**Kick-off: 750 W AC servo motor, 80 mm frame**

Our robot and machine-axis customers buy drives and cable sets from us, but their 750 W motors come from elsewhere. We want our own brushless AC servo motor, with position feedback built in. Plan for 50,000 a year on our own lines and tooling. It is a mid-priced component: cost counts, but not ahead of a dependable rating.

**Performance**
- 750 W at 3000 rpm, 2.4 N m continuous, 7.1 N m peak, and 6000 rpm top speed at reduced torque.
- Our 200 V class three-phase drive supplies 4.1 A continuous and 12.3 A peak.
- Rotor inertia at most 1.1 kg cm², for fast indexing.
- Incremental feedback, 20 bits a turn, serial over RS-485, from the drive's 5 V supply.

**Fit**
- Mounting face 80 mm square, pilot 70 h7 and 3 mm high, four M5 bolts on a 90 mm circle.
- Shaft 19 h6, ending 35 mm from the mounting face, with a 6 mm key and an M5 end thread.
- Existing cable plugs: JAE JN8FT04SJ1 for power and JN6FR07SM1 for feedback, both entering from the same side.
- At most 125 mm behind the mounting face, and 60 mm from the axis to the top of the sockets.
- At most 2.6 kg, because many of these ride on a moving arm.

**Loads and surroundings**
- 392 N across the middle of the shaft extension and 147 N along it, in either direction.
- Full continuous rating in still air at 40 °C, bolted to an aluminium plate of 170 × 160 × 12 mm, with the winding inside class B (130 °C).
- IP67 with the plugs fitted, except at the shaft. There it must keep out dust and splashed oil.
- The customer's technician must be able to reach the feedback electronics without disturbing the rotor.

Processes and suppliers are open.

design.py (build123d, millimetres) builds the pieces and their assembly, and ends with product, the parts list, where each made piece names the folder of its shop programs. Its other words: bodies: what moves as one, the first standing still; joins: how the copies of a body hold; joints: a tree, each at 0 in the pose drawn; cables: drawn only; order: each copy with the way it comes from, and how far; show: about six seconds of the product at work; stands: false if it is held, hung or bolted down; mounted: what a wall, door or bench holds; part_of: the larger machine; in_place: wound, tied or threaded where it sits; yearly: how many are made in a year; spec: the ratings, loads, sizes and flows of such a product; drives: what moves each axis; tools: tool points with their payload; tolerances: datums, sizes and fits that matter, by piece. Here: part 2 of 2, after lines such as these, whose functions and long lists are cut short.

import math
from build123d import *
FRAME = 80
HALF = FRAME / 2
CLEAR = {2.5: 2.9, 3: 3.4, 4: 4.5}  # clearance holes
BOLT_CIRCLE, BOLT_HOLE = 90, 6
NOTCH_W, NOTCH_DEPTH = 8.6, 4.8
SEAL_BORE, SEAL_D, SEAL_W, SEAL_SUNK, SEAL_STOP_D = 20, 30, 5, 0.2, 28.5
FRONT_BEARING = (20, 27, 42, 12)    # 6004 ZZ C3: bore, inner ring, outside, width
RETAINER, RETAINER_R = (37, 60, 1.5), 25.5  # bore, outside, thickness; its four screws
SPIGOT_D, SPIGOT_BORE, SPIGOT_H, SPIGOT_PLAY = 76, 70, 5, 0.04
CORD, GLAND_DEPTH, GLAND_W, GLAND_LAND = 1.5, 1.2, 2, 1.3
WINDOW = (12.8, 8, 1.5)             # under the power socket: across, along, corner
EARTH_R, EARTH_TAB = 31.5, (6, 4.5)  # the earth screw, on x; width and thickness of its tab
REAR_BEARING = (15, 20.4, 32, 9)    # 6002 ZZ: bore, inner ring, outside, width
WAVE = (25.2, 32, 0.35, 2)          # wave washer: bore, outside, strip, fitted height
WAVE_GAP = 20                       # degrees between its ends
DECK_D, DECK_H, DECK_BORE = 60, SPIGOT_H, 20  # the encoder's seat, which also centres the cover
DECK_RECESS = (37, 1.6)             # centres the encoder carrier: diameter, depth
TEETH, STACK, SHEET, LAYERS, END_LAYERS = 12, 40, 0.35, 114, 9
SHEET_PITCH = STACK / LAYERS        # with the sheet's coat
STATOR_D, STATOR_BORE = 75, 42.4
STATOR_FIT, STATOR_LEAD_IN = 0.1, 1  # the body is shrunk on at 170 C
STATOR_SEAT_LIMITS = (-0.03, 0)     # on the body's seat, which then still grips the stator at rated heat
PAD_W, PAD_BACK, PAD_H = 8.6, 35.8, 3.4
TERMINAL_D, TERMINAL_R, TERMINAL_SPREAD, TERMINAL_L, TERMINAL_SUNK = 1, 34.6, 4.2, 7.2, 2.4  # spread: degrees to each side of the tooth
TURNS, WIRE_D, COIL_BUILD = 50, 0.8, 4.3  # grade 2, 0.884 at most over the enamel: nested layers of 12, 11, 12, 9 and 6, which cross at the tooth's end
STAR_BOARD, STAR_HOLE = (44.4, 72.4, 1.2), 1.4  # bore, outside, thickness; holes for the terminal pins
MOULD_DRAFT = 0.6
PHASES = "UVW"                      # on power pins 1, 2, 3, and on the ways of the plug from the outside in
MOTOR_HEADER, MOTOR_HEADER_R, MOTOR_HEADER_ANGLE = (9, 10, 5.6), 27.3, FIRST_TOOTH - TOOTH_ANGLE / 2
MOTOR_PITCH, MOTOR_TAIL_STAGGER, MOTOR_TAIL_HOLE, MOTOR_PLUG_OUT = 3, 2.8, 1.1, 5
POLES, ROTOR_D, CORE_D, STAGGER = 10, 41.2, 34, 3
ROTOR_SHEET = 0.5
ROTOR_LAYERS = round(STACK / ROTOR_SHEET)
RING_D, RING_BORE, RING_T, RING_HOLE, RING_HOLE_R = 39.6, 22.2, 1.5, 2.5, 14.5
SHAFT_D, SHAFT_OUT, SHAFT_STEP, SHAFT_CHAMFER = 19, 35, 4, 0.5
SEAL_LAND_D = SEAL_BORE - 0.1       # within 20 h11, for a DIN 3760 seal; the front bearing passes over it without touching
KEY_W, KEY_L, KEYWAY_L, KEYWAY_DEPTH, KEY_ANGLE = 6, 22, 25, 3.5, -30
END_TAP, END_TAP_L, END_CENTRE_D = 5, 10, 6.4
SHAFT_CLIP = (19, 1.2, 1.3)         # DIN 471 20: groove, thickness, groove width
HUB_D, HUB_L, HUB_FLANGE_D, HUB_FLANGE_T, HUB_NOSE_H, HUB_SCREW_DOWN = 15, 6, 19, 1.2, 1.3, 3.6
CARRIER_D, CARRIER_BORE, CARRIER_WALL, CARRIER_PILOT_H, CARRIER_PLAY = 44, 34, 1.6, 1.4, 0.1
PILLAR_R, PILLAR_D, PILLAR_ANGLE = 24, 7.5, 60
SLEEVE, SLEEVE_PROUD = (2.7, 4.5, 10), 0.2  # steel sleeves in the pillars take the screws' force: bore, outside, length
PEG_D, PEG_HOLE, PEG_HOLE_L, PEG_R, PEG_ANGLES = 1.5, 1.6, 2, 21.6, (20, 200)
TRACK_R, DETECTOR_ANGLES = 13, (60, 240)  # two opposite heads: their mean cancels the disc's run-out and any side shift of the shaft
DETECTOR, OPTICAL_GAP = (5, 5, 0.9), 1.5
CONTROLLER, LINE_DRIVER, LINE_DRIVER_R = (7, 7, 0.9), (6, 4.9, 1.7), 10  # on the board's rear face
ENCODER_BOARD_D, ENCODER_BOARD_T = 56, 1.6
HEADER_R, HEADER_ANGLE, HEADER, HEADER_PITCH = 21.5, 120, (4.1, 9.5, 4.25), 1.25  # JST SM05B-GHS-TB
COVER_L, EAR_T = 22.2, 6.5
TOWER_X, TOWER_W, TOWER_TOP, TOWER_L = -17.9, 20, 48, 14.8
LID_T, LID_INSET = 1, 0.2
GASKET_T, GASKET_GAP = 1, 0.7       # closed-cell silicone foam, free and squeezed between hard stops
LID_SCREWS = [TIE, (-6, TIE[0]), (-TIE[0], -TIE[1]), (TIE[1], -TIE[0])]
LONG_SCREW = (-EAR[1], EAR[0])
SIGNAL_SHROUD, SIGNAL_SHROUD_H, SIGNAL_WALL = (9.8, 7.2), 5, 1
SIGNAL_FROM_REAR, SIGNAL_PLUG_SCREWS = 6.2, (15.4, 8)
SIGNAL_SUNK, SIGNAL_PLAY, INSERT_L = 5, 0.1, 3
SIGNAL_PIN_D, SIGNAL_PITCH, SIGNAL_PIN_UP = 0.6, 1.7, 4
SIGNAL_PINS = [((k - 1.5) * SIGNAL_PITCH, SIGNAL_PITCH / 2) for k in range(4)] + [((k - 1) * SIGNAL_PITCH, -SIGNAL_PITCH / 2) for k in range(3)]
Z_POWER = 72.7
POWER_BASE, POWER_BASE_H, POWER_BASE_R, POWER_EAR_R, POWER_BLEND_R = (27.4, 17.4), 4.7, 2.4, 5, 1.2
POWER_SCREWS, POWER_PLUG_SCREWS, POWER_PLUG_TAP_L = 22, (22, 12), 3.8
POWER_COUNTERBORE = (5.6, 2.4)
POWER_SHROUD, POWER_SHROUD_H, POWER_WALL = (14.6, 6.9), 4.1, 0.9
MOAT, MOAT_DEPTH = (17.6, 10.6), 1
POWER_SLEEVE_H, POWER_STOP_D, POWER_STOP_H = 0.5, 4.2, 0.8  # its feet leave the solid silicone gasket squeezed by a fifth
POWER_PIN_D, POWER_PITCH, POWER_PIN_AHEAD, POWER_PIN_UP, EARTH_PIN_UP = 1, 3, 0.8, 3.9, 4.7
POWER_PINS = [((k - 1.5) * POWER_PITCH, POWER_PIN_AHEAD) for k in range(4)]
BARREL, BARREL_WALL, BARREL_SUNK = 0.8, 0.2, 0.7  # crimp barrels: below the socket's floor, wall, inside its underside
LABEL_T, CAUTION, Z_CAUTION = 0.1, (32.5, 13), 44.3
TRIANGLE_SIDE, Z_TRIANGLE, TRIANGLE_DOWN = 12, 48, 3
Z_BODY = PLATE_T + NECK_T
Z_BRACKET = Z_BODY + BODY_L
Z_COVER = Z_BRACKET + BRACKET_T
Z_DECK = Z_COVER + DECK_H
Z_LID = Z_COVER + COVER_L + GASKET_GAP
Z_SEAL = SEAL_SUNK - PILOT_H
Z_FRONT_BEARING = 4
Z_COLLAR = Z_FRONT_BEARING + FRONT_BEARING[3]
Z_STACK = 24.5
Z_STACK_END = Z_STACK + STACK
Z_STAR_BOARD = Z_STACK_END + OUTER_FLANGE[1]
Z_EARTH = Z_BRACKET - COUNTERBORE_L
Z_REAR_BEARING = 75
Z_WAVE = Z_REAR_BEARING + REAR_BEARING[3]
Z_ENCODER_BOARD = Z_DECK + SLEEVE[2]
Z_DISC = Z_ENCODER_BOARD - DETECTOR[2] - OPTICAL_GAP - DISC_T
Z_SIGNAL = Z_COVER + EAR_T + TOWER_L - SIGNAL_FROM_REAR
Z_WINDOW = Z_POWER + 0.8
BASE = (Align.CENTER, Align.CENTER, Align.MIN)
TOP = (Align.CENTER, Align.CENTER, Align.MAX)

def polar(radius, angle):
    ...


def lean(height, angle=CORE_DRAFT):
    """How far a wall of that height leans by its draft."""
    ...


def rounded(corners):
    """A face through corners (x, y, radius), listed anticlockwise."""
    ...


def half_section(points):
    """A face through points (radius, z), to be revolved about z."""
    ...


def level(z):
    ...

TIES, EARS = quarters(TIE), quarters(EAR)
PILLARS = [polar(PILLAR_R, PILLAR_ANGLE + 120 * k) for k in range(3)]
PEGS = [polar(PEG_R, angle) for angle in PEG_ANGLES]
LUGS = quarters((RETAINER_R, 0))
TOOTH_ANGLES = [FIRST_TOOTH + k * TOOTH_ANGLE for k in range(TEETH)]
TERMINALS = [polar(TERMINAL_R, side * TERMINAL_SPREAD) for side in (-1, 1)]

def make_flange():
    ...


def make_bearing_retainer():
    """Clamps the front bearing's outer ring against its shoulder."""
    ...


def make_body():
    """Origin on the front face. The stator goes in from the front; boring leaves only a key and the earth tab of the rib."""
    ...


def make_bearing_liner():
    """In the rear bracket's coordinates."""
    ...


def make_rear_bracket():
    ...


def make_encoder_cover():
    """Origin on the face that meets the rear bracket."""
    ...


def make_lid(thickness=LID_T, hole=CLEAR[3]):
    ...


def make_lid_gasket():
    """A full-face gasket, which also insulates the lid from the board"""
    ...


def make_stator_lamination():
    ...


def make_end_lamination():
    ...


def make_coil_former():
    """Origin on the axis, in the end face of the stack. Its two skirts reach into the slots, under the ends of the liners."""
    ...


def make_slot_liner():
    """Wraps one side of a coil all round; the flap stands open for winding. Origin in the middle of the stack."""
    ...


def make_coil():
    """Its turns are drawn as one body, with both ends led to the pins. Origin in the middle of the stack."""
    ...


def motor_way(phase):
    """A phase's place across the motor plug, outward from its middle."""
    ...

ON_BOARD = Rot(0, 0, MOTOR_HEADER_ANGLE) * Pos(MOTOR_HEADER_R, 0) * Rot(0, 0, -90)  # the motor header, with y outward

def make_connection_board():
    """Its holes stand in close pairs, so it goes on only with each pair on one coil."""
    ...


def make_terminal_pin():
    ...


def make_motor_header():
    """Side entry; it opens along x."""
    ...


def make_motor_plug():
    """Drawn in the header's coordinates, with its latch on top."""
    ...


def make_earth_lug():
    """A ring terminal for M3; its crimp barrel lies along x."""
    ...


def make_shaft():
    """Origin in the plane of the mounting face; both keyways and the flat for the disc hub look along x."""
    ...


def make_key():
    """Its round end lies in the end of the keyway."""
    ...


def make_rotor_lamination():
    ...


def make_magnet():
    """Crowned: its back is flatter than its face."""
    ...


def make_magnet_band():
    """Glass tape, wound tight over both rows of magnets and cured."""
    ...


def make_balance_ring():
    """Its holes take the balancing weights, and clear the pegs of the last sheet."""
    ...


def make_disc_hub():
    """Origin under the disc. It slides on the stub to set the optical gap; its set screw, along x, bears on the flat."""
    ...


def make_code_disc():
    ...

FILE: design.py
def make_encoder_carrier():
    """A ring that passes over the disc, keeps dust from it and locates the board. Origin on the bracket."""
    rim, bore, pilot = CARRIER_D / 2, CARRIER_BORE / 2, (DECK_RECESS[0] - CARRIER_PLAY) / 2
    height = SLEEVE[2] - SLEEVE_PROUD
    draft = lean(height, MOULD_DRAFT)
    with BuildPart() as carrier:
        revolve(half_section([
            (bore, -CARRIER_PILOT_H), (pilot - 0.3, -CARRIER_PILOT_H), (pilot, 0.3 - CARRIER_PILOT_H), (pilot, 0), (rim + draft, 0), (rim, height),
            (rim - CARRIER_WALL + draft, height), (rim - CARRIER_WALL, CARRIER_WALL), (bore + 0.05, CARRIER_WALL)]), Axis.Z)
        with BuildSketch():
            with Locations(*PILLARS):
                Circle(PILLAR_D / 2)
            with Locations(*PEGS):
                Circle(PEG_D)
        extrude(amount=height, taper=MOULD_DRAFT)
        # two pegs locate the board, and one clocks the carrier on the bracket
        with Locations(level(height)), Locations(*PEGS):
            Cylinder(PEG_D / 2, ENCODER_BOARD_T, align=BASE)
        with Locations(PEGS[0]):
            Cylinder(PEG_D / 2, CARRIER_PILOT_H, align=TOP)
        tips = carrier.edges().filter_by(GeomType.CIRCLE).filter_by(lambda edge: edge.radius < PEG_D / 2 + 0.01 and not 0 <= round(edge.arc_center.Z, 2) <= SLEEVE[2])
        chamfer(tips, 0.3)
        with Locations(*PILLARS):
            Hole(SLEEVE[1] / 2)
    return carrier.part


def make_detector():
    """A reflective head: it lights the disc and reads it from the same side."""
    with BuildPart() as chip:
        Box(*DETECTOR, align=TOP)
    return chip.part


def make_chip(size):
    """Stands on the board's rear face."""
    with BuildPart() as chip:
        Box(*size, align=BASE)
    return chip.part


def make_encoder_board():
    with BuildPart() as board:
        with BuildSketch():
            Circle(ENCODER_BOARD_D / 2)
            with Locations(*PILLARS):
                Circle(SLEEVE[0] / 2, mode=Mode.SUBTRACT)
            with Locations(*PEGS):
                Circle(PEG_HOLE / 2, mode=Mode.SUBTRACT)
        extrude(amount=ENCODER_BOARD_T)
    return board.part


def make_harness_header():
    """Side entry; it opens along x."""
    depth, width, height = HEADER
    with BuildPart() as header:
        Box(depth, width, height, align=BASE)
        with Locations((0.5, 0, 0.6)):
            Box(depth - 1, width - 3, height - 1.2, align=BASE, mode=Mode.SUBTRACT)
    return header.part


def make_harness_plug():
    """Drawn in the header's coordinates."""
    depth, width, height = HEADER
    with BuildPart() as plug:
        with Locations((1.5, 0, 0.62)):
            Box(depth + 1, width - 3.04, height - 1.24, align=BASE)
        with Locations((depth / 2 + 1.2, 0, 0.62)):
            Box(1.6, width - 2, height - 0.6, align=BASE)
    return plug.part


# ---------------------------------------------------------------- sockets and labels

def power_outline():
    with BuildSketch(mode=Mode.PRIVATE) as outline:
        RectangleRounded(*POWER_BASE, POWER_BASE_R)
        with GridLocations(POWER_SCREWS, 0, 2, 1):
            Circle(POWER_EAR_R)
        fillet(outline.vertices().filter_by(lambda v: 1 < abs(v.Y) < POWER_EAR_R), POWER_BLEND_R)
    return outline.sketch


def make_power_socket():
    """Origin in the middle of its underside; y points to the flange."""
    w, l = POWER_SHROUD
    floor = POWER_BASE_H - MOAT_DEPTH
    height = MOAT_DEPTH + POWER_SHROUD_H
    with BuildPart() as socket:
        extrude(power_outline(), POWER_BASE_H)
        with BuildSketch(level(POWER_BASE_H)):
            RectangleRounded(*MOAT, 2.5)
        extrude(amount=-MOAT_DEPTH, mode=Mode.SUBTRACT)
        # the shroud: two round and two square corners key the plug
        extrude(level(floor) * rounded([(-w / 2, -l / 2, 0.4), (w / 2, -l / 2, 0.4), (w / 2, l / 2, 1.4), (-w / 2, l / 2, 1.4)]), height, taper=MOULD_DRAFT)
        x, y = w / 2 - POWER_WALL - 0.1, l / 2 - POWER_WALL - 0.1
        extrude(level(floor) * rounded([(-x, -y, 0), (x, -y, 0), (x, y, 0.8), (-x, y, 0.8)]), height, taper=-MOULD_DRAFT, mode=Mode.SUBTRACT)
        # the screws clamp through two feet, which set the gasket's squeeze
        with GridLocations(POWER_SCREWS, 0, 2, 1):
            Cylinder(POWER_STOP_D / 2, POWER_STOP_H, align=TOP)
        with Locations(level(POWER_BASE_H)):
            with GridLocations(POWER_SCREWS, 0, 2, 1):
                CounterBoreHole(CLEAR[2.5] / 2, POWER_COUNTERBORE[0] / 2, POWER_COUNTERBORE[1])
            with GridLocations(*POWER_PLUG_SCREWS, 2, 2):
                Hole(2 / 2, POWER_PLUG_TAP_L)
        # each contact has a cavity of its own, and a sleeve that lengthens the creepage
        with Locations(*[(x, y, floor) for x, y in POWER_PINS]):
            Cone(POWER_PIN_D, POWER_PIN_D - 0.05, POWER_SLEEVE_H, align=BASE)
            Hole(POWER_PIN_D / 2)
        with Locations(*POWER_PINS):
            Cylinder(POWER_PIN_D / 2 + BARREL_WALL, floor - BARREL, align=BASE, mode=Mode.SUBTRACT)
    return socket.part


def make_socket_gasket():
    with BuildPart() as gasket:
        with BuildSketch():
            add(power_outline())
            offset(amount=0.4)
            with Locations((0, Z_POWER - Z_WINDOW)):
                RectangleRounded(*WINDOW, mode=Mode.SUBTRACT)
            with GridLocations(POWER_SCREWS, 0, 2, 1):
                Circle((POWER_STOP_D + 0.1) / 2, mode=Mode.SUBTRACT)
        extrude(amount=GASKET_T)
    return gasket.part


def make_encoder_socket():
    """Origin level with the top of the tower."""
    w, l = SIGNAL_SHROUD
    with BuildPart() as socket:
        with BuildSketch() as outline:
            RectangleRounded(w, l, 0.6)
        extrude(amount=SIGNAL_SHROUD_H, taper=MOULD_DRAFT)
        extrude(outline.sketch, -SIGNAL_SUNK, taper=MOULD_DRAFT)
        # two bevelled corners key the plug
        x, y = w / 2 - SIGNAL_WALL, l / 2 - SIGNAL_WALL
        with BuildSketch():
            Polygon((0.8 - x, -y), (x - 0.8, -y), (x, 0.8 - y), (x, y), (-x, y), (-x, 0.8 - y), align=None)
        extrude(amount=SIGNAL_SHROUD_H, taper=-MOULD_DRAFT, mode=Mode.SUBTRACT)
        with Locations(*SIGNAL_PINS):
            Hole(SIGNAL_PIN_D / 2)
        with Locations(level(-BARREL)), Locations(*SIGNAL_PINS):
            Cylinder(SIGNAL_PIN_D / 2 + BARREL_WALL, SIGNAL_SUNK, align=TOP, mode=Mode.SUBTRACT)
    return socket.part


POWER_PIN_DOWN, SIGNAL_PIN_DOWN = POWER_BASE_H - MOAT_DEPTH - BARREL_SUNK, SIGNAL_SUNK - BARREL_SUNK


def make_contact(d, up, down):
    """A pin with its crimp barrel. Origin on the socket's floor."""
    r = d / 2
    with BuildPart() as pin:
        revolve(half_section([(0, -BARREL - 0.4), (r, -BARREL - 0.4), (r, -down), (r + BARREL_WALL, -down), (r + BARREL_WALL, -BARREL), (r, -BARREL),
                              (r, up - r), (r / 2, up), (0, up)]), Axis.Z)
    return pin.part


def make_caution_label():
    with BuildPart() as label:
        with BuildSketch():
            RectangleRounded(*CAUTION, 0.6)
        extrude(amount=LABEL_T)
    return label.part


def make_heat_label():
    with BuildPart() as label:
        extrude(rounded([(*polar(TRIANGLE_SIDE / math.sqrt(3), 90 + 120 * k), 0.5) for k in range(3)]), LABEL_T)
    return label.part


# ---------------------------------------------------------------- standard parts

def make_ring(bore, outside, height):
    with BuildPart() as ring:
        Cylinder(outside / 2, height, align=BASE)
        Hole(bore / 2)
    return ring.part


def raceway(ring_d, width, play):
    """The room that the balls sweep; it dips into the inner ring."""
    ball_r = width / 4
    with BuildPart(mode=Mode.PRIVATE) as track:
        with Locations((0, 0, width / 2)):
            Torus(ring_d / 2 + 0.65 * ball_r, ball_r + play)
    return track.part


def make_inner_ring(bore, ring_d, outside, width):
    with BuildPart() as ring:
        add(make_ring(bore, ring_d, width))
        chamfer([e for e in ring.edges().filter_by(GeomType.CIRCLE) if e.radius < ring_d / 2 - 1], 0.3)
        add(raceway(ring_d, width, 0.02), mode=Mode.SUBTRACT)
    return ring.part


def make_outer_ring(bore, ring_d, outside, width):
    """With its balls and shields."""
    with BuildPart() as ring:
        add(make_ring(ring_d + 0.2, outside, width))
        chamfer([e for e in ring.edges().filter_by(GeomType.CIRCLE) if e.radius > outside / 2 - 1], 0.3)
        add(raceway(ring_d, width, 0))
    return ring.part


def make_circlip(groove_d, thickness, width, lug_d):
    r = groove_d / 2
    with BuildPart() as clip:
        with BuildSketch():
            Circle(r + width)
            Circle(r, mode=Mode.SUBTRACT)
            eyes = [(math.sqrt((r + lug_d / 2 + 0.05) ** 2 - lug_d ** 2), side * lug_d) for side in (-1, 1)]
            with Locations(*eyes):
                Circle(lug_d / 2)
                Circle(lug_d / 4, mode=Mode.SUBTRACT)
            with Locations((r, 0)):
                Rectangle(r, lug_d + 0.4, mode=Mode.SUBTRACT)
        extrude(amount=thickness)
    return clip.part


def make_wave_washer():
    """Three waves, drawn 0.1 into each of the faces that it presses on. It is split, and springs out against its bore."""
    bore, outside, strip, height = WAVE
    swing = (height + 0.2 - strip) / 2
    with BuildPart() as washer:
        for first, last in ((WAVE_GAP // 2 + 30, 180), (180, 390 - WAVE_GAP // 2)):
            for angle in range(first, last + 1, 10):
                middle = (*polar((bore + outside) / 4, angle), height / 2 + swing * math.cos(math.radians(3 * angle)))
                with BuildSketch(Plane(origin=middle, x_dir=(*polar(1, angle), 0), z_dir=(*polar(1, angle + 90), 0))):
                    Rectangle((outside - bore) / 2, strip)
            loft()
    return washer.part


def make_lip_seal():
    """Dust lip in front, main lip behind."""
    lip, rim = SEAL_LAND_D / 2 - 0.1, SEAL_D / 2 + 0.05
    with BuildPart() as seal:
        revolve(half_section([
            (lip + 0.1, 0), (lip + 0.7, 0), (lip + 1.4, 0.6), (rim - 2, 0.6), (rim - 1.7, 0), (rim - 0.3, 0), (rim, 0.3), (rim, SEAL_W - 0.4),
            (rim - 0.3, SEAL_W), (rim - 1.4, SEAL_W), (rim - 1.4, 1.9), (lip + 1.8, 1.9), (lip + 1.8, SEAL_W - 0.6), (lip + 0.7, SEAL_W - 0.6),
            (lip, SEAL_W - 1.4), (lip + 0.8, 1.4)]), Axis.Z)
    return seal.part


def make_o_ring(bore):
    with BuildPart() as ring:
        Torus((bore + CORD) / 2, CORD / 2)
    return ring.part


def make_cap_screw(d, length):
    head_d, key = {3: (5.5, 2.5), 4: (7, 3)}[d]
    with BuildPart() as screw:
        Cylinder(head_d / 2, d, align=BASE)
        chamfer(screw.edges().sort_by(Axis.Z)[-1], d / 10)
        Cylinder(d / 2, length, align=TOP)
        chamfer(screw.edges().sort_by(Axis.Z)[0], d / 8)
        with BuildSketch(level(d)):
            RegularPolygon(key / 2, 6, major_radius=False)
        extrude(amount=-0.55 * d, mode=Mode.SUBTRACT)
    return screw.part


def make_button_screw(d, length):
    head_d, head_h, key = {3: (5.7, 1.65, 2)}[d]
    with BuildPart() as screw:
        Cylinder(head_d / 2, head_h, align=BASE)
        fillet(screw.edges().sort_by(Axis.Z)[-1], head_h - 0.2)
        Cylinder(d / 2, length, align=TOP)
        chamfer(screw.edges().sort_by(Axis.Z)[0], d / 8)
        with BuildSketch(level(head_h)):
            RegularPolygon(key / 2, 6, major_radius=False)
        extrude(amount=-0.6 * head_h, mode=Mode.SUBTRACT)
    return screw.part


def make_set_screw(d, length):
    with BuildPart() as screw:
        Cylinder(d / 2, length, align=TOP)
        chamfer(screw.edges().sort_by(Axis.Z)[0], d / 8)
        with BuildSketch():
            RegularPolygon(d / 4, 6, major_radius=False)
        extrude(amount=-d / 2, mode=Mode.SUBTRACT)
    return screw.part


def make_pan_screw(d, length, point=0.3):
    head_d, head_h = {2.5: (5, 2.1), 2.9: (5.5, 2.4), 3: (5.6, 2.4)}[d]
    with BuildPart() as screw:
        Cylinder(head_d / 2, head_h, align=BASE)
        fillet(screw.edges().sort_by(Axis.Z)[-1], head_h / 2)
        Cylinder(d / 2, length, align=TOP)
        chamfer(screw.edges().sort_by(Axis.Z)[0], point)
        with BuildSketch(level(head_h)):
            Rectangle(d, d / 4)
            Rectangle(d / 4, d)
        extrude(amount=-0.6 * head_h, mode=Mode.SUBTRACT)
    return screw.part


def make_insert(d):
    with BuildPart() as insert:
        Cylinder((d + 1) / 2, INSERT_L, align=TOP)
        Hole(d / 2)
    return insert.part


# ---------------------------------------------------------------- places

MOTOR = Plane(origin=(0, 0, HALF), x_dir=(-1, 0, 0), z_dir=(0, 1, 0)).location
FLIP = Rot(180, 0, 0)
UPRIGHT = Rot(-90, 0, 0)


def station(z, angle=0):
    """On the axis at depth z, turned by angle."""
    return MOTOR * Pos(0, 0, z) * Rot(0, 0, angle)


MAGNET_ANGLES = [KEY_ANGLE + way * STAGGER / 2 + k * 360 / POLES for way in (1, -1) for k in range(POLES)]
AT_POWER = station(Z_POWER) * Pos(0, HALF + POWER_STOP_H) * UPRIGHT
AT_POWER_FLOOR = AT_POWER * Pos(0, 0, POWER_BASE_H - MOAT_DEPTH)
AT_SIGNAL = station(Z_SIGNAL) * Pos(TOWER_X, TOWER_TOP) * UPRIGHT
AT_HEADER = station(Z_ENCODER_BOARD + ENCODER_BOARD_T, HEADER_ANGLE) * Pos(HEADER_R, 0)
AT_MOTOR_HEADER = station(Z_STAR_BOARD + STAR_BOARD[2]) * ON_BOARD
AT_LUG = station(Z_EARTH) * Pos(EARTH_R, 0) * Rot(0, 0, 90)
GLAND_MIDDLE = GLAND_LAND + GLAND_W / 2
MIDDLE_SHEETS = range(END_LAYERS, LAYERS - END_LAYERS)

if __name__ == "__main__":
    stator_sheet, end_sheet = make_stator_lamination(), make_end_lamination()
    former, coil, pin = make_coil_former(), make_coil(), make_terminal_pin()
    slot_liner, detector, sleeve = make_slot_liner(), make_detector(), make_ring(*SLEEVE)
    rotor_sheet, magnet, balance_ring = make_rotor_lamination(), make_magnet(), make_balance_ring()
    power_pin, signal_pin = make_contact(POWER_PIN_D, POWER_PIN_UP, POWER_PIN_DOWN), make_contact(SIGNAL_PIN_D, SIGNAL_PIN_UP, SIGNAL_PIN_DOWN)
    flange_screw, bracket_screw, cover_screw = make_cap_screw(4, 12), make_cap_screw(3, 12), make_cap_screw(3, 16)
    lid_screw, socket_screw, board_screw = make_pan_screw(2.9, 9.5, 1), make_pan_screw(2.5, 6), make_pan_screw(2.5, 16)
    retainer_screw, signal_insert, body_o_ring = make_button_screw(3, 8), make_insert(1.6), make_o_ring(SPIGOT_D - 2 * CORD)
    assembly = Compound(children=[
        station(Z_BODY) * make_body(),  # Body-1
        station(0) * make_flange(),  # Flange-1
        station(Z_BRACKET) * make_rear_bracket(),  # Rear bracket-1
        station(Z_BRACKET) * make_bearing_liner(),  # Bearing liner-1
        station(Z_COVER) * make_encoder_cover(),  # Encoder cover-1
        station(Z_LID - GASKET_T) * make_lid_gasket(),  # Lid gasket-1
        station(Z_LID) * make_lid(),  # Lid-1
        *[station(NOTCH_DEPTH) * Pos(p) * FLIP * flange_screw for p in TIES],  # Flange screw
        *[station(Z_COVER) * Pos(p) * bracket_screw for p in TIES],  # Bracket screw
        *[station(Z_COVER + EAR_T) * Pos(p) * cover_screw for p in EARS if p != LONG_SCREW],  # Cover screw
        station(Z_LID + LID_T) * Pos(LONG_SCREW) * make_ring(3.2, 7, 0.5),  # Long screw washer-1
        station(Z_LID + LID_T + 0.5) * Pos(LONG_SCREW) * make_cap_screw(3, 35),  # Long screw-1
        *[station(Z_LID + LID_T) * Pos(p) * lid_screw for p in LID_SCREWS],  # Lid screw
        *[station(z) * body_o_ring for z in (Z_BODY + GLAND_MIDDLE, Z_BRACKET - GLAND_MIDDLE)],  # Body O-ring
        station(Z_COVER + GLAND_MIDDLE) * make_o_ring(DECK_D - 2 * CORD),  # Cover O-ring-1
        station(Z_SEAL) * make_lip_seal(),  # Lip seal-1
        *[station(Z_STACK + k * SHEET_PITCH, a) * stator_sheet for a in TOOTH_ANGLES for k in MIDDLE_SHEETS],  # Stator lamination
        *[station(Z_STACK + k * SHEET_PITCH, a) * end_sheet for a in TOOTH_ANGLES for k in range(LAYERS) if k not in MIDDLE_SHEETS],  # End lamination
        *[place * former for a in TOOTH_ANGLES for place in (station(Z_STACK, a) * FLIP, station(Z_STACK_END, a))],  # Coil former

        *[station(Z_STACK + STACK / 2, a) * coil for a in TOOTH_ANGLES],  # Coil
        *[station(Z_STACK_END + PAD_H - TERMINAL_SUNK, a) * Pos(p) * pin for a in TOOTH_ANGLES for p in TERMINALS],  # Terminal pin
        *[station(Z_STACK + STACK / 2, a) * side * slot_liner for a in TOOTH_ANGLES for side in (Pos(), FLIP)],  # Slot liner
        station(Z_STAR_BOARD) * make_connection_board(),  # Connection board-1
        AT_MOTOR_HEADER * make_motor_header(),  # Motor header-1
        AT_MOTOR_HEADER * make_motor_plug(),  # Motor plug-1
        AT_LUG * make_earth_lug(),  # Earth lug-1
        AT_LUG * Pos(0, 0, 0.6) * make_ring(3.2, 6, 0.4),  # Earth washer-1
        AT_LUG * Pos(0, 0, 1) * make_pan_screw(3, 5),  # Earth screw-1
        station(0, KEY_ANGLE) * make_shaft(),  # Shaft-1
        station(KEYWAY_L - KEY_L - SHAFT_OUT, KEY_ANGLE) * Pos(SHAFT_D / 2 - KEYWAY_DEPTH, 0) * make_key(),  # Key-1
        *[station(Z_STACK + k * ROTOR_SHEET, KEY_ANGLE) * (Pos(0, 0, ROTOR_SHEET) * FLIP if k < ROTOR_LAYERS / 2 else Pos()) * rotor_sheet for k in range(ROTOR_LAYERS)],  # Rotor lamination
        *[station(Z_STACK + 0.05 + k // POLES * STACK / 2, a) * magnet for k, a in enumerate(MAGNET_ANGLES)],  # Magnet
        station(Z_STACK) * make_magnet_band(),  # Magnet band-1
        *[station(z, KEY_ANGLE) * balance_ring for z in (Z_STACK - RING_T, Z_STACK_END)],  # Balance ring
        station(Z_FRONT_BEARING) * make_inner_ring(*FRONT_BEARING),  # Front bearing inner ring-1
        station(Z_FRONT_BEARING) * make_outer_ring(*FRONT_BEARING),  # Front bearing outer ring-1
        station(Z_REAR_BEARING) * make_inner_ring(*REAR_BEARING),  # Rear bearing inner ring-1
        station(Z_REAR_BEARING) * make_outer_ring(*REAR_BEARING),  # Rear bearing outer ring-1
        station(Z_FRONT_BEARING - SHAFT_CLIP[1]) * make_circlip(*SHAFT_CLIP[:2], 2.6, 3.8),  # Shaft circlip-1
        station(Z_COLLAR) * make_bearing_retainer(),  # Bearing retainer-1
        *[station(Z_COLLAR + RETAINER[2]) * Pos(p) * retainer_screw for p in LUGS],  # Retainer screw
        station(Z_WAVE) * make_wave_washer(),  # Wave washer-1
        station(Z_DECK) * make_encoder_carrier(),  # Encoder carrier-1
        *[station(Z_DECK) * Pos(p) * sleeve for p in PILLARS],  # Carrier sleeve
        station(Z_DISC, KEY_ANGLE) * make_disc_hub(),  # Disc hub-1
        station(Z_DISC) * make_code_disc(),  # Code disc-1
        station(Z_DISC - HUB_SCREW_DOWN, KEY_ANGLE) * Pos(HUB_D / 2, 0) * Rot(0, 90, 0) * make_set_screw(3, 4),  # Hub screw-1
        station(Z_ENCODER_BOARD) * make_encoder_board(),  # Encoder board-1
        *[station(Z_ENCODER_BOARD, a) * Pos(TRACK_R, 0) * detector for a in DETECTOR_ANGLES],  # Detector
        station(Z_ENCODER_BOARD + ENCODER_BOARD_T) * make_chip(CONTROLLER),  # Encoder controller-1
        station(Z_ENCODER_BOARD + ENCODER_BOARD_T, HEADER_ANGLE) * Pos(LINE_DRIVER_R, 0) * make_chip(LINE_DRIVER),  # Line driver-1
        *[station(Z_ENCODER_BOARD + ENCODER_BOARD_T) * Pos(p) * board_screw for p in PILLARS],  # Board screw
        AT_HEADER * make_harness_header(),  # Harness header-1
        AT_HEADER * make_harness_plug(),  # Harness plug-1
        AT_SIGNAL * make_encoder_socket(),  # Encoder socket-1
        *[AT_SIGNAL * Pos(p) * signal_pin for p in SIGNAL_PINS],  # Signal pin
        *[AT_SIGNAL * place * signal_insert for place in GridLocations(*SIGNAL_PLUG_SCREWS, 2, 2)],  # Tower insert
        AT_POWER * Pos(0, 0, -POWER_STOP_H) * make_socket_gasket(),  # Socket gasket-1
        AT_POWER * make_power_socket(),  # Power socket-1
        *[AT_POWER_FLOOR * Pos(p) * power_pin for p in POWER_PINS[:3]],  # Power pin
        AT_POWER_FLOOR * Pos(POWER_PINS[3]) * make_contact(POWER_PIN_D, EARTH_PIN_UP, POWER_PIN_DOWN),  # Earth pin-1
        *[AT_POWER * Pos(side * POWER_SCREWS / 2, 0, POWER_BASE_H - POWER_COUNTERBORE[1]) * socket_screw for side in (-1, 1)],  # Socket screw
        station(Z_CAUTION) * Pos(-HALF, 0) * Rot(0, -90, 0) * make_caution_label(),  # Caution label-1
        station(Z_TRIANGLE) * Pos(HALF, -TRIANGLE_DOWN) * Rot(0, 90, 0) * make_heat_label(),  # Heat label-1
    ])


# ---------------------------------------------------------------- product

def made(name, material, finish, **more):
    return {name: {"folder": name.lower().replace(" ", "_"), "material": material, "finish": finish, **more}}


def bought(name, part, finish=None, **more):
    return {name: {"bought": part, **({"finish": finish} if finish else {}), **more}}


def copies(name, count, first=1, step=1):
    return [f"{name}-{first + k * step}" for k in range(count)]


def put(names, way, travel=40):
    return {"put": [names] if isinstance(names, str) else names, "from": way, "travel": travel}


def group(name, *steps):
    return {"group": name, "steps": list(steps)}


def spot(place, point, way=None):
    """A point of a cable, with its direction, from the coordinates of a place."""
    at = (place * Pos(*point)).position
    return ["frame", list(at)] + ([list((place * Pos(*(Vector(*point) + Vector(*way)))).position - at)] if way else [])


FRONT, REAR, ABOVE, BELOW = [0, -1, 0], [0, 1, 0], [0, 0, 1], [0, 0, -1]


def outward(angle):
    x, y = polar(1, angle)
    return [-x, 0, y]


def segment_sheets(tooth):
    ends = copies("End lamination", 2 * END_LAYERS, 2 * tooth * END_LAYERS + 1)
    return [*ends[:END_LAYERS], *copies("Stator lamination", len(MIDDLE_SHEETS), tooth * len(MIDDLE_SHEETS) + 1), *ends[END_LAYERS:]]


def pack(name, sheets, way):
    """Sheets that the die stacks: it pushes each blank on to the one before, and a whole pack leaves it."""
    return group(name, {"put": sheets[:1]}, *[put(sheet, way, 5) for sheet in sheets[1:]])


def interlocks(sheets):
    return [[a, b, "press"] for a, b in zip(sheets, sheets[1:])]


def segment_steps(tooth):
    """Insulate one tooth's pack, wind it, and fold the liners' flaps over the coil."""
    name, liners = f"tooth pack {tooth + 1}", copies("Slot liner", 2, 2 * tooth + 1)
    return [pack(name, segment_sheets(tooth), REAR),
            group(f"segment {tooth + 1}", {"put": [f"@{name}"]}, put(f"Coil former-{2 * tooth + 1}", FRONT, 15), put(f"Coil former-{2 * tooth + 2}", REAR, 15),
                  put(copies("Terminal pin", 2, 2 * tooth + 1), REAR, 10),
                  *[put(liner, outward(TOOTH_ANGLES[tooth] + side), 15) for liner, side in zip(liners, (90, -90))],
                  {"put": [f"Coil-{tooth + 1}"], "in_place": "wound"})]


def segment_joins(tooth):
    sheets, rear_former, coil_name = segment_sheets(tooth), f"Coil former-{2 * tooth + 2}", f"Coil-{tooth + 1}"
    return [*interlocks(sheets),
            [sheets[0], "Body-1", "glue"], [sheets[-1], "Body-1", "glue"],
            [f"Coil former-{2 * tooth + 1}", sheets[0], "glue"], [rear_former, sheets[-1], "glue"],
            [coil_name, rear_former, "linked"], *[[name, coil_name, "glue"] for name in copies("Slot liner", 2, 2 * tooth + 1)],
            *[join for name in copies("Terminal pin", 2, 2 * tooth + 1)
              for join in ([name, rear_former, "press"], [name, coil_name, "solder"], [name, "Connection board-1", "solder"])]]


Z_LEADS, LANE_R, LANE_PITCH = Z_STAR_BOARD + STAR_BOARD[2] + 3.5, 31, 2.3


def on_lane(radius, angle, way=1, rise=0):
    """A lead's point as it runs round the axis behind the connection board, inside the circle of the terminal pins."""
    return spot(MOTOR, (*polar(radius, angle), Z_LEADS + rise), (*polar(way, angle + 90), 0))


def power_lead(pin, colour, *route):
    """From the barrel of a power contact down through the window, back over the board's edge, and on along its route."""
    x, z = POWER_PINS[pin][0], Z_POWER - POWER_PIN_AHEAD
    return {"d": 1.3, "finish": f"{colour} plastic", "through": [
        spot(AT_POWER_FLOOR, (*POWER_PINS[pin], -POWER_PIN_DOWN), (0, 0, -1)), spot(MOTOR, (x, HALF - 2.5, (z + Z_LEADS) / 2), (0, -1, 1)), *route]}


def phase_lead(phase, colour):
    pin = PHASES.index(phase)
    return power_lead(pin, colour, *[on_lane(LANE_R - pin * LANE_PITCH, angle) for angle in (115, 150, 185)],
                      spot(AT_MOTOR_HEADER, (MOTOR_HEADER[0] / 2 + MOTOR_PLUG_OUT, motor_way(phase), 3), (-1, 0, 0)))


def harness_wire(way, pin_xy, colour):
    return {"d": 0.7, "finish": f"{colour} plastic", "through": [
        spot(AT_HEADER, (HEADER[0] / 2 + 2, (way - 2) * HEADER_PITCH, HEADER[2] / 2), (1, 0, 0)),
        spot(AT_SIGNAL, (*pin_xy, -SIGNAL_PIN_DOWN - 6), (0, 0, 1)), spot(AT_SIGNAL, (*pin_xy, -SIGNAL_PIN_DOWN), (0, 0, 1))]}


ROTOR_SHEETS, MAGNETS = copies("Rotor lamination", ROTOR_LAYERS), copies("Magnet", 2 * POLES)
FRONT_PACK, REAR_PACK = ROTOR_SHEETS[:ROTOR_LAYERS // 2][::-1], ROTOR_SHEETS[ROTOR_LAYERS // 2:]
POWER_CONTACTS, SIGNAL_CONTACTS = [*copies("Power pin", 3), "Earth pin-1"], copies("Signal pin", len(SIGNAL_PINS))
BLACK, BLACK_STEEL = "#17181a plastic", "blackened steel"
POWER_RECEPTACLE = "JAE JN8AT04NJ1 receptacle, 4 crimp contacts, earth first, 250 V"
SIGNAL_RECEPTACLE = "JAE JN6CR07PM2 receptacle, 7 crimp contacts"
MOTOR_CONNECTOR = "wire-to-board connector, 3 crimp contacts at 3 mm, keyed and latched, 600 V 13 A, 130 C"

product = {
    "name": "AC servo motor, 750 W, 80 mm frame",
    "yearly": 50000,
    "pieces": {
        **made("Flange", "aluminium A380", "aluminium"),
        **made("Body", "aluminium 6063-T6", "aluminium"),
        **made("Rear bracket", "aluminium A380", "aluminium"),
        **made("Bearing liner", "steel C45", "steel"),
        **made("Bearing retainer", "galvanised steel DX51D", "zinc steel"),
        **made("Encoder cover", "PBT-GF30 V0", BLACK),
        **made("Lid", "steel DC01", "black paint"),
        **made("Lid gasket", "foam", "black rubber"),  # closed-cell silicone foam, which takes under 5% set at 100 C
        **made("Stator lamination", "electrical steel M270-35A", "steel"),
        **made("End lamination", "electrical steel M270-35A", "steel"),
        **made("Coil former", "PBT-GF30 V0", "#e9e4d4 plastic"),
        **made("Slot liner", "PET", "white plastic", flexible=True),
        **made("Connection board", "FR4", "green"),
        **made("Shaft", "steel C45", "steel"),
        **made("Rotor lamination", "electrical steel M400-50A", "steel"),
        **made("Balance ring", "brass C260", "brass"),
        **made("Disc hub", "brass C360", "brass"),
        **made("Encoder carrier", "PBT-GF30 V0", "#e6dcc3 plastic"),
        **made("Encoder board", "FR4", "green"),
        **made("Socket gasket", "silicone", "#d8d8d8 rubber"),
        **made("Caution label", "PET", "white plastic"),
        **made("Heat label", "PET", "#e3c414 plastic"),
        **bought("Coil", f"enamelled copper winding wire {WIRE_D} mm, grade 2, {TURNS} turns, 200 V 4.1 A", "copper", material="copper", grams=24),
        **bought("Magnet", "NdFeB N48SH arc magnet 11 x 3.5 x 20, nickel plated", "nickel", material="steel", grams=4.8),
        **bought("Magnet band", "resin-impregnated glass banding tape, class F", "#d9cf9a plastic", material="glass fibre", grams=1.5, flexible=True),
        **bought("Terminal pin", f"tinned brass bobbin pin {TERMINAL_D} x {TERMINAL_L}, star-knurled foot", "tin", material="brass", grams=0.05),
        **bought("Motor header", MOTOR_CONNECTOR, BLACK, material="PA6", grams=0.6),
        **bought("Motor plug", MOTOR_CONNECTOR, "white plastic", material="PA6", grams=0.6),
        **bought("Power socket", POWER_RECEPTACLE, BLACK, material="PBT-GF30 V0", grams=3.6),
        **bought("Power pin", POWER_RECEPTACLE, "gold", material="brass", grams=0.05),
        **bought("Earth pin", POWER_RECEPTACLE, "gold", material="brass", grams=0.05),
        **bought("Encoder socket", SIGNAL_RECEPTACLE, BLACK, material="PBT-GF30 V0", grams=0.7),
        **bought("Signal pin", SIGNAL_RECEPTACLE, "gold", material="brass", grams=0.02),
        **bought("Earth lug", "ring terminal M3, 0.5 mm2", "tin", material="copper", grams=0.3),
        **bought("Earth washer", "serrated lock washer DIN 6798 A 3.2", "zinc steel", material="spring steel", grams=0.05),
        **bought("Key", "parallel key DIN 6885 AB 6 x 6 x 22", "steel", material="steel C45", grams=6),
        **bought("Front bearing inner ring", "BEARING 6004"),
        **bought("Front bearing outer ring", "BEARING 6004"),
        **bought("Rear bearing inner ring", "BEARING 6002"),
        **bought("Rear bearing outer ring", "BEARING 6002"),
        **bought("Shaft circlip", "circlip DIN 471 20 x 1.2", BLACK_STEEL, material="spring steel", grams=1.3, flexible=True),
        **bought("Wave washer", "split wave spring washer for a 32 bore, 25.2 x 0.35, 3.5 high when free, 60 N at 2", "steel", material="spring steel", grams=0.8, flexible=True),
        **bought("Lip seal", f"radial shaft seal TC {SEAL_BORE} x {SEAL_D} x {SEAL_W}, FKM", "black rubber", material="rubber FKM", grams=3.6),
        **bought("Body O-ring", "ORING 73x1.5", "black rubber", material="rubber FKM", grams=0.8),
        **bought("Cover O-ring", "ORING 57x1.5", "black rubber", material="rubber FKM", grams=0.6),
        **bought("Code disc", "reflective chrome-on-glass code disc 32 x 12 x 1, 512 lines, index, ten-pole commutation tracks", "clear", material="glass", grams=1.7),
        **bought("Detector", "reflective encoder head with its own LED, sine, cosine, index and commutation, gap 1 to 2 mm, 3.3 V, 125 C, optoQFN 5 x 5",
                 "black plastic", material="plastic", grams=0.1),
        **bought("Encoder controller", "microcontroller with 12-bit converters, comparators, line counter and flash memory, 3.3 V, 125 C, QFN 7 x 7",
                 "black plastic", material="plastic", grams=0.1),
        **bought("Line driver", "RS-485 transceiver, 3.3 V, 125 C, SO-8", "black plastic", material="plastic", grams=0.1),
        **bought("Carrier sleeve", "knurled steel mould-in compression limiter 2.7 x 4.5 x 10", "zinc steel", material="steel", grams=0.8),
        **bought("Harness header", "JST GH connector, 5 ways", "#efe9da plastic", material="PA6", grams=0.2),
        **bought("Harness plug", "JST GH connector, 5 ways", "white plastic", material="PA6", grams=0.1),
        **bought("Flange screw", "ISO4762 M4x12", BLACK_STEEL),
        **bought("Bracket screw", "ISO4762 M3x12", BLACK_STEEL),
        **bought("Cover screw", "ISO4762 M3x16", BLACK_STEEL),
        **bought("Long screw", "ISO4762 M3x35", BLACK_STEEL),
        **bought("Long screw washer", "ISO7089 M3", BLACK_STEEL),
        **bought("Lid screw", "TAPPING 2.9x9.5", BLACK_STEEL),
        **bought("Retainer screw", "ISO7380 M3x8", "zinc steel"),
        **bought("Hub screw", "ISO4026 M3x4", BLACK_STEEL),
        **bought("Board screw", "ISO7045 M2.5x16", "zinc steel"),
        **bought("Earth screw", "ISO7045 M3x5", "zinc steel"),
        **bought("Socket screw", "ISO7045 M2.5x6", "zinc steel"),
        **bought("Tower insert", "INSERT M1.6x3"),
    },
    "bodies": {
        "frame": ["Body-1"],
        "rotor": ["Shaft-1", "Key-1", *ROTOR_SHEETS, *MAGNETS, "Magnet band-1", *copies("Balance ring", 2), "Front bearing inner ring-1",
                  "Rear bearing inner ring-1", "Shaft circlip-1", "Disc hub-1", "Code disc-1", "Hub screw-1"],
    },
    "joins": [
        # The stator's glue is its impregnating varnish, which is not drawn
        *[join for tooth in range(TEETH) for join in segment_joins(tooth)],
        ["Motor header-1", "Connection board-1", "solder"],
        *interlocks(FRONT_PACK), *interlocks(REAR_PACK),
        *[[name, "Shaft-1", "press"] for name in (*ROTOR_SHEETS, "Front bearing inner ring-1", "Rear bearing inner ring-1", "Key-1")],
        ["Balance ring-1", ROTOR_SHEETS[0], "glue"], ["Balance ring-2", ROTOR_SHEETS[-1], "glue"],
        # Each magnet is bonded to the pack under it; only its bond to the ring at its end is listed
        *[[name, f"Balance ring-{k // POLES + 1}", "glue"] for k, name in enumerate(MAGNETS)],
        *[["Magnet band-1", name, "tie"] for name in MAGNETS],
        ["Front bearing outer ring-1", "Flange-1", "press"], ["Lip seal-1", "Flange-1", "press"],
        ["Rear bracket-1", "Bearing liner-1", "overmould"], ["Shaft circlip-1", "Shaft-1", "snap"],
        # Thread locker holds the hub screw, and seals the socket screws, whose threads run through the wall.
        ["Hub screw-1", "Disc hub-1", "glue"], *[[name, "Body-1", "glue"] for name in copies("Socket screw", 2)],
        # The flange, retainer, cover and board screws come precoated with it, and are not listed
        ["Code disc-1", "Disc hub-1", "glue"], *[["Encoder carrier-1", name, "overmould"] for name in copies("Carrier sleeve", 3)],
        *[[name, "Encoder board-1", "solder"] for name in (*copies("Detector", 2), "Encoder controller-1", "Line driver-1", "Harness header-1")],
        ["Encoder socket-1", "Encoder cover-1", "glue"],
        *[[name, "Encoder cover-1", "press"] for name in copies("Tower insert", 4)],
        ["Caution label-1", "Body-1", "glue"], ["Heat label-1", "Body-1", "glue"],
    ],
    "joints": [{"name": "shaft", "type": "hinge", "on": "frame", "moves": "rotor", "at": [0, 0, HALF], "axis": FRONT}],
    # Four coils in series make a phase of 0.73 ohm. With the magnets at 100 C, and after saturation and drag, the shaft gives 2.5 N m at 4.1 A and 7.2 N m at 12.3 A.
    # Both hold up to the rated 3000 rpm; the drive weakens the field and takes it on to 6000 rpm at falling torque.
    "drives": [{"joint": "shaft", "by": ["Coil-1", "Magnet-1"], "rated": 2.4, "peak": 7.1, "speed": 3000 * 6, "brake": False}],
    "tools": [{"on": "Shaft-1", "at": [0, -SHAFT_OUT / 2, HALF], "payload_kg": 40}],  # the permitted side load of 392 N, as a mass
    # Power rail: three phases of 200 V, 4.1 A rated and 12.3 A peak, from a separate drive, which also holds the fuse, the overload trip and the stop circuit.
    #   U, V, W: power pins 1, 2, 3, by crimped 0.5 mm2 ETFE leads to the motor plug; the connection board joins the twelve coils in star.
    #   In that order they turn the shaft clockwise, seen from its end.
    #   Earth: the long fourth pin, by a crimped 0.5 mm2 lead to the lug on the body's bare tab. Core, flange and bracket lie on bare faces of the body.
    # Encoder rail: 5 V, 180 mA at most, from the same drive, on signal pins 6 and 3; 3.3 V is made on the encoder board, whose small parts are not drawn.
    "cables": [
        *[phase_lead(phase, colour) for phase, colour in zip(PHASES, ("red", "white", "blue"))],
        power_lead(3, "green", on_lane(LANE_R, 65, -1), on_lane(LANE_R, 40, -1, 1.5), spot(AT_LUG, (8, 0, 1.3), (-1, 0, 0))),
        *[harness_wire(way, SIGNAL_PINS[k], colour) for way, (k, colour) in enumerate(((5, "red"), (2, "black"), (6, "blue"), (3, "purple"), (0, "green")))],
    ],
    "order": [
        {"put": ["Body-1"]},
        *[step for tooth in range(TEETH) for step in segment_steps(tooth)],
        group("connection board", {"put": ["Connection board-1"]}, put("Motor header-1", REAR, 10)),
        # The closed ring is soldered to its board, tested at 1500 V, and dipped in varnish and baked with the header capped.
        group("stator", {"put": ["@segment 1"]}, *[put(f"@segment {tooth + 1}", REAR, 60) for tooth in range(1, TEETH)], put("@connection board", REAR, 10)),
        put("@stator", FRONT, 75),
        # The socket comes as a harness. Its plug and its lug go in through the window, and are made fast from the open rear.
        put("Socket gasket-1", ABOVE, 10), put(["Power socket-1", *POWER_CONTACTS], ABOVE, 15), put(copies("Socket screw", 2), ABOVE, 20),
        {"put": ["Motor plug-1"], "path": [[7 * v for v in outward(MOTOR_HEADER_ANGLE - 90)], [0, 20, 0]]},
        group("earth screw", {"put": ["Earth screw-1"]}, put("Earth washer-1", FRONT, 10)),
        put("Earth lug-1", REAR, 15), put("@earth screw", REAR, 20),
        group("rear bracket", {"put": ["Bearing liner-1"]}, put("Rear bracket-1", REAR, 20),
              put("Body O-ring-2", FRONT, 15), put("Cover O-ring-1", REAR, 10), put("Wave washer-1", FRONT, 20)),
        put("@rear bracket", REAR, 20), put(copies("Bracket screw", 4), REAR, 20),
        pack("front pack", FRONT_PACK, FRONT), pack("rear pack", REAR_PACK, REAR),
        # The circlip, and later the seal, slide over a thin sleeve that shields the seal's land.
        group("rotor", {"put": ["Shaft-1"]}, put("Balance ring-1", REAR, 85), put("@front pack", REAR, 85), put("@rear pack", REAR, 65),
              *[put(name, outward(angle), 10) for name, angle in zip(MAGNETS, MAGNET_ANGLES)],
              put("Balance ring-2", REAR), {"put": ["Magnet band-1"], "in_place": "wound"}, put(["Rear bearing inner ring-1", "Rear bearing outer ring-1"], REAR),
              put("Bearing retainer-1", FRONT, 60), put(["Front bearing inner ring-1", "Front bearing outer ring-1"], FRONT, 60), put("Shaft circlip-1", FRONT, 50)),
        group("flange", {"put": ["Flange-1"]}, put("Body O-ring-1", REAR, 15), put("@rotor", REAR, 70), put(copies("Retainer screw", 4), REAR, 20),
              put("Lip seal-1", FRONT, 50)),
        # The rotor goes in between two centres, the rear one reaching through the bracket, which hold it against the magnets' pull.
        put("@flange", FRONT, 110), put(copies("Flange screw", 4), FRONT, 25),
        # The disc's index is glued in line with the set screw. The hub is slid down to a gauge that stands on the deck, and locked on the flat.
        group("disc", {"put": ["Disc hub-1"]}, put("Code disc-1", REAR, 10)),
        put("@disc", REAR, 20), put("Hub screw-1", outward(KEY_ANGLE), 10),
        group("carrier", {"put": ["Encoder carrier-1"]}, put(copies("Carrier sleeve", 3), REAR, 15)),
        put("@carrier", REAR, 20),
        group("encoder board", {"put": ["Encoder board-1"]}, put(copies("Detector", 2), FRONT, 5), put(["Encoder controller-1", "Line driver-1", "Harness header-1"], REAR, 5)),
        # The motor is then spun from outside, and the angle between its back EMF and the disc's tracks is written to the encoder's memory.
        put("@encoder board", REAR, 10), put(copies("Board screw", 3), REAR, 25),
        group("cover", {"put": ["Encoder cover-1"]}, put(copies("Tower insert", 4), ABOVE, 10), put(["Encoder socket-1", *SIGNAL_CONTACTS], ABOVE, 15)),
        put("@cover", REAR, 30), put(copies("Cover screw", 3), REAR, 40), put("Harness plug-1", outward(HEADER_ANGLE), 4),
        put("Lid gasket-1", REAR, 10), put("Lid-1", REAR, 10), put(copies("Lid screw", 4), REAR, 15),
        put("Long screw washer-1", REAR, 10), put("Long screw-1", REAR, 45),
        put("Key-1", outward(KEY_ANGLE), 10), put("Caution label-1", [1, 0, 0], 10), put("Heat label-1", [-1, 0, 0], 10),
    ],
    "show": [{"move": {"shaft": 90}, "seconds": 0.8}, {"move": {"shaft": 180}, "seconds": 0.8}, {"move": {"shaft": -180}, "seconds": 1.4},
             {"move": {"shaft": 1080}, "seconds": 3, "steady": True}],
    "stands": False,
    "mounted": ["Flange-1"],
    "part_of": "axis of a robot or machine",
    "tolerances": {"Body": {"features": [{"at": [0, (STATOR_FIT - STATOR_D) / 2, Z_STACK + STACK / 2 - Z_BODY], "size": list(STATOR_SEAT_LIMITS)}]}},
    "spec": {
        "size": [FRAME, 148, 93], "grams": 2300, "volts": 200, "watts": 750, "ip": 67,  # plugged in, and not at the shaft
        "mates": [["Flange-1", f"PCD {BOLT_CIRCLE}"], ["Shaft-1", f"M{END_TAP}"]],
        "loads": [{"on": "Shaft-1", "newtons": 392, "way": BELOW, "at": [0, -SHAFT_OUT / 2, HALF]},
                  {"on": "Shaft-1", "newtons": 147, "way": REAR, "at": [0, -SHAFT_OUT, HALF]}, {"joint": "shaft", "newton_metres": 7.1}],
    },
}
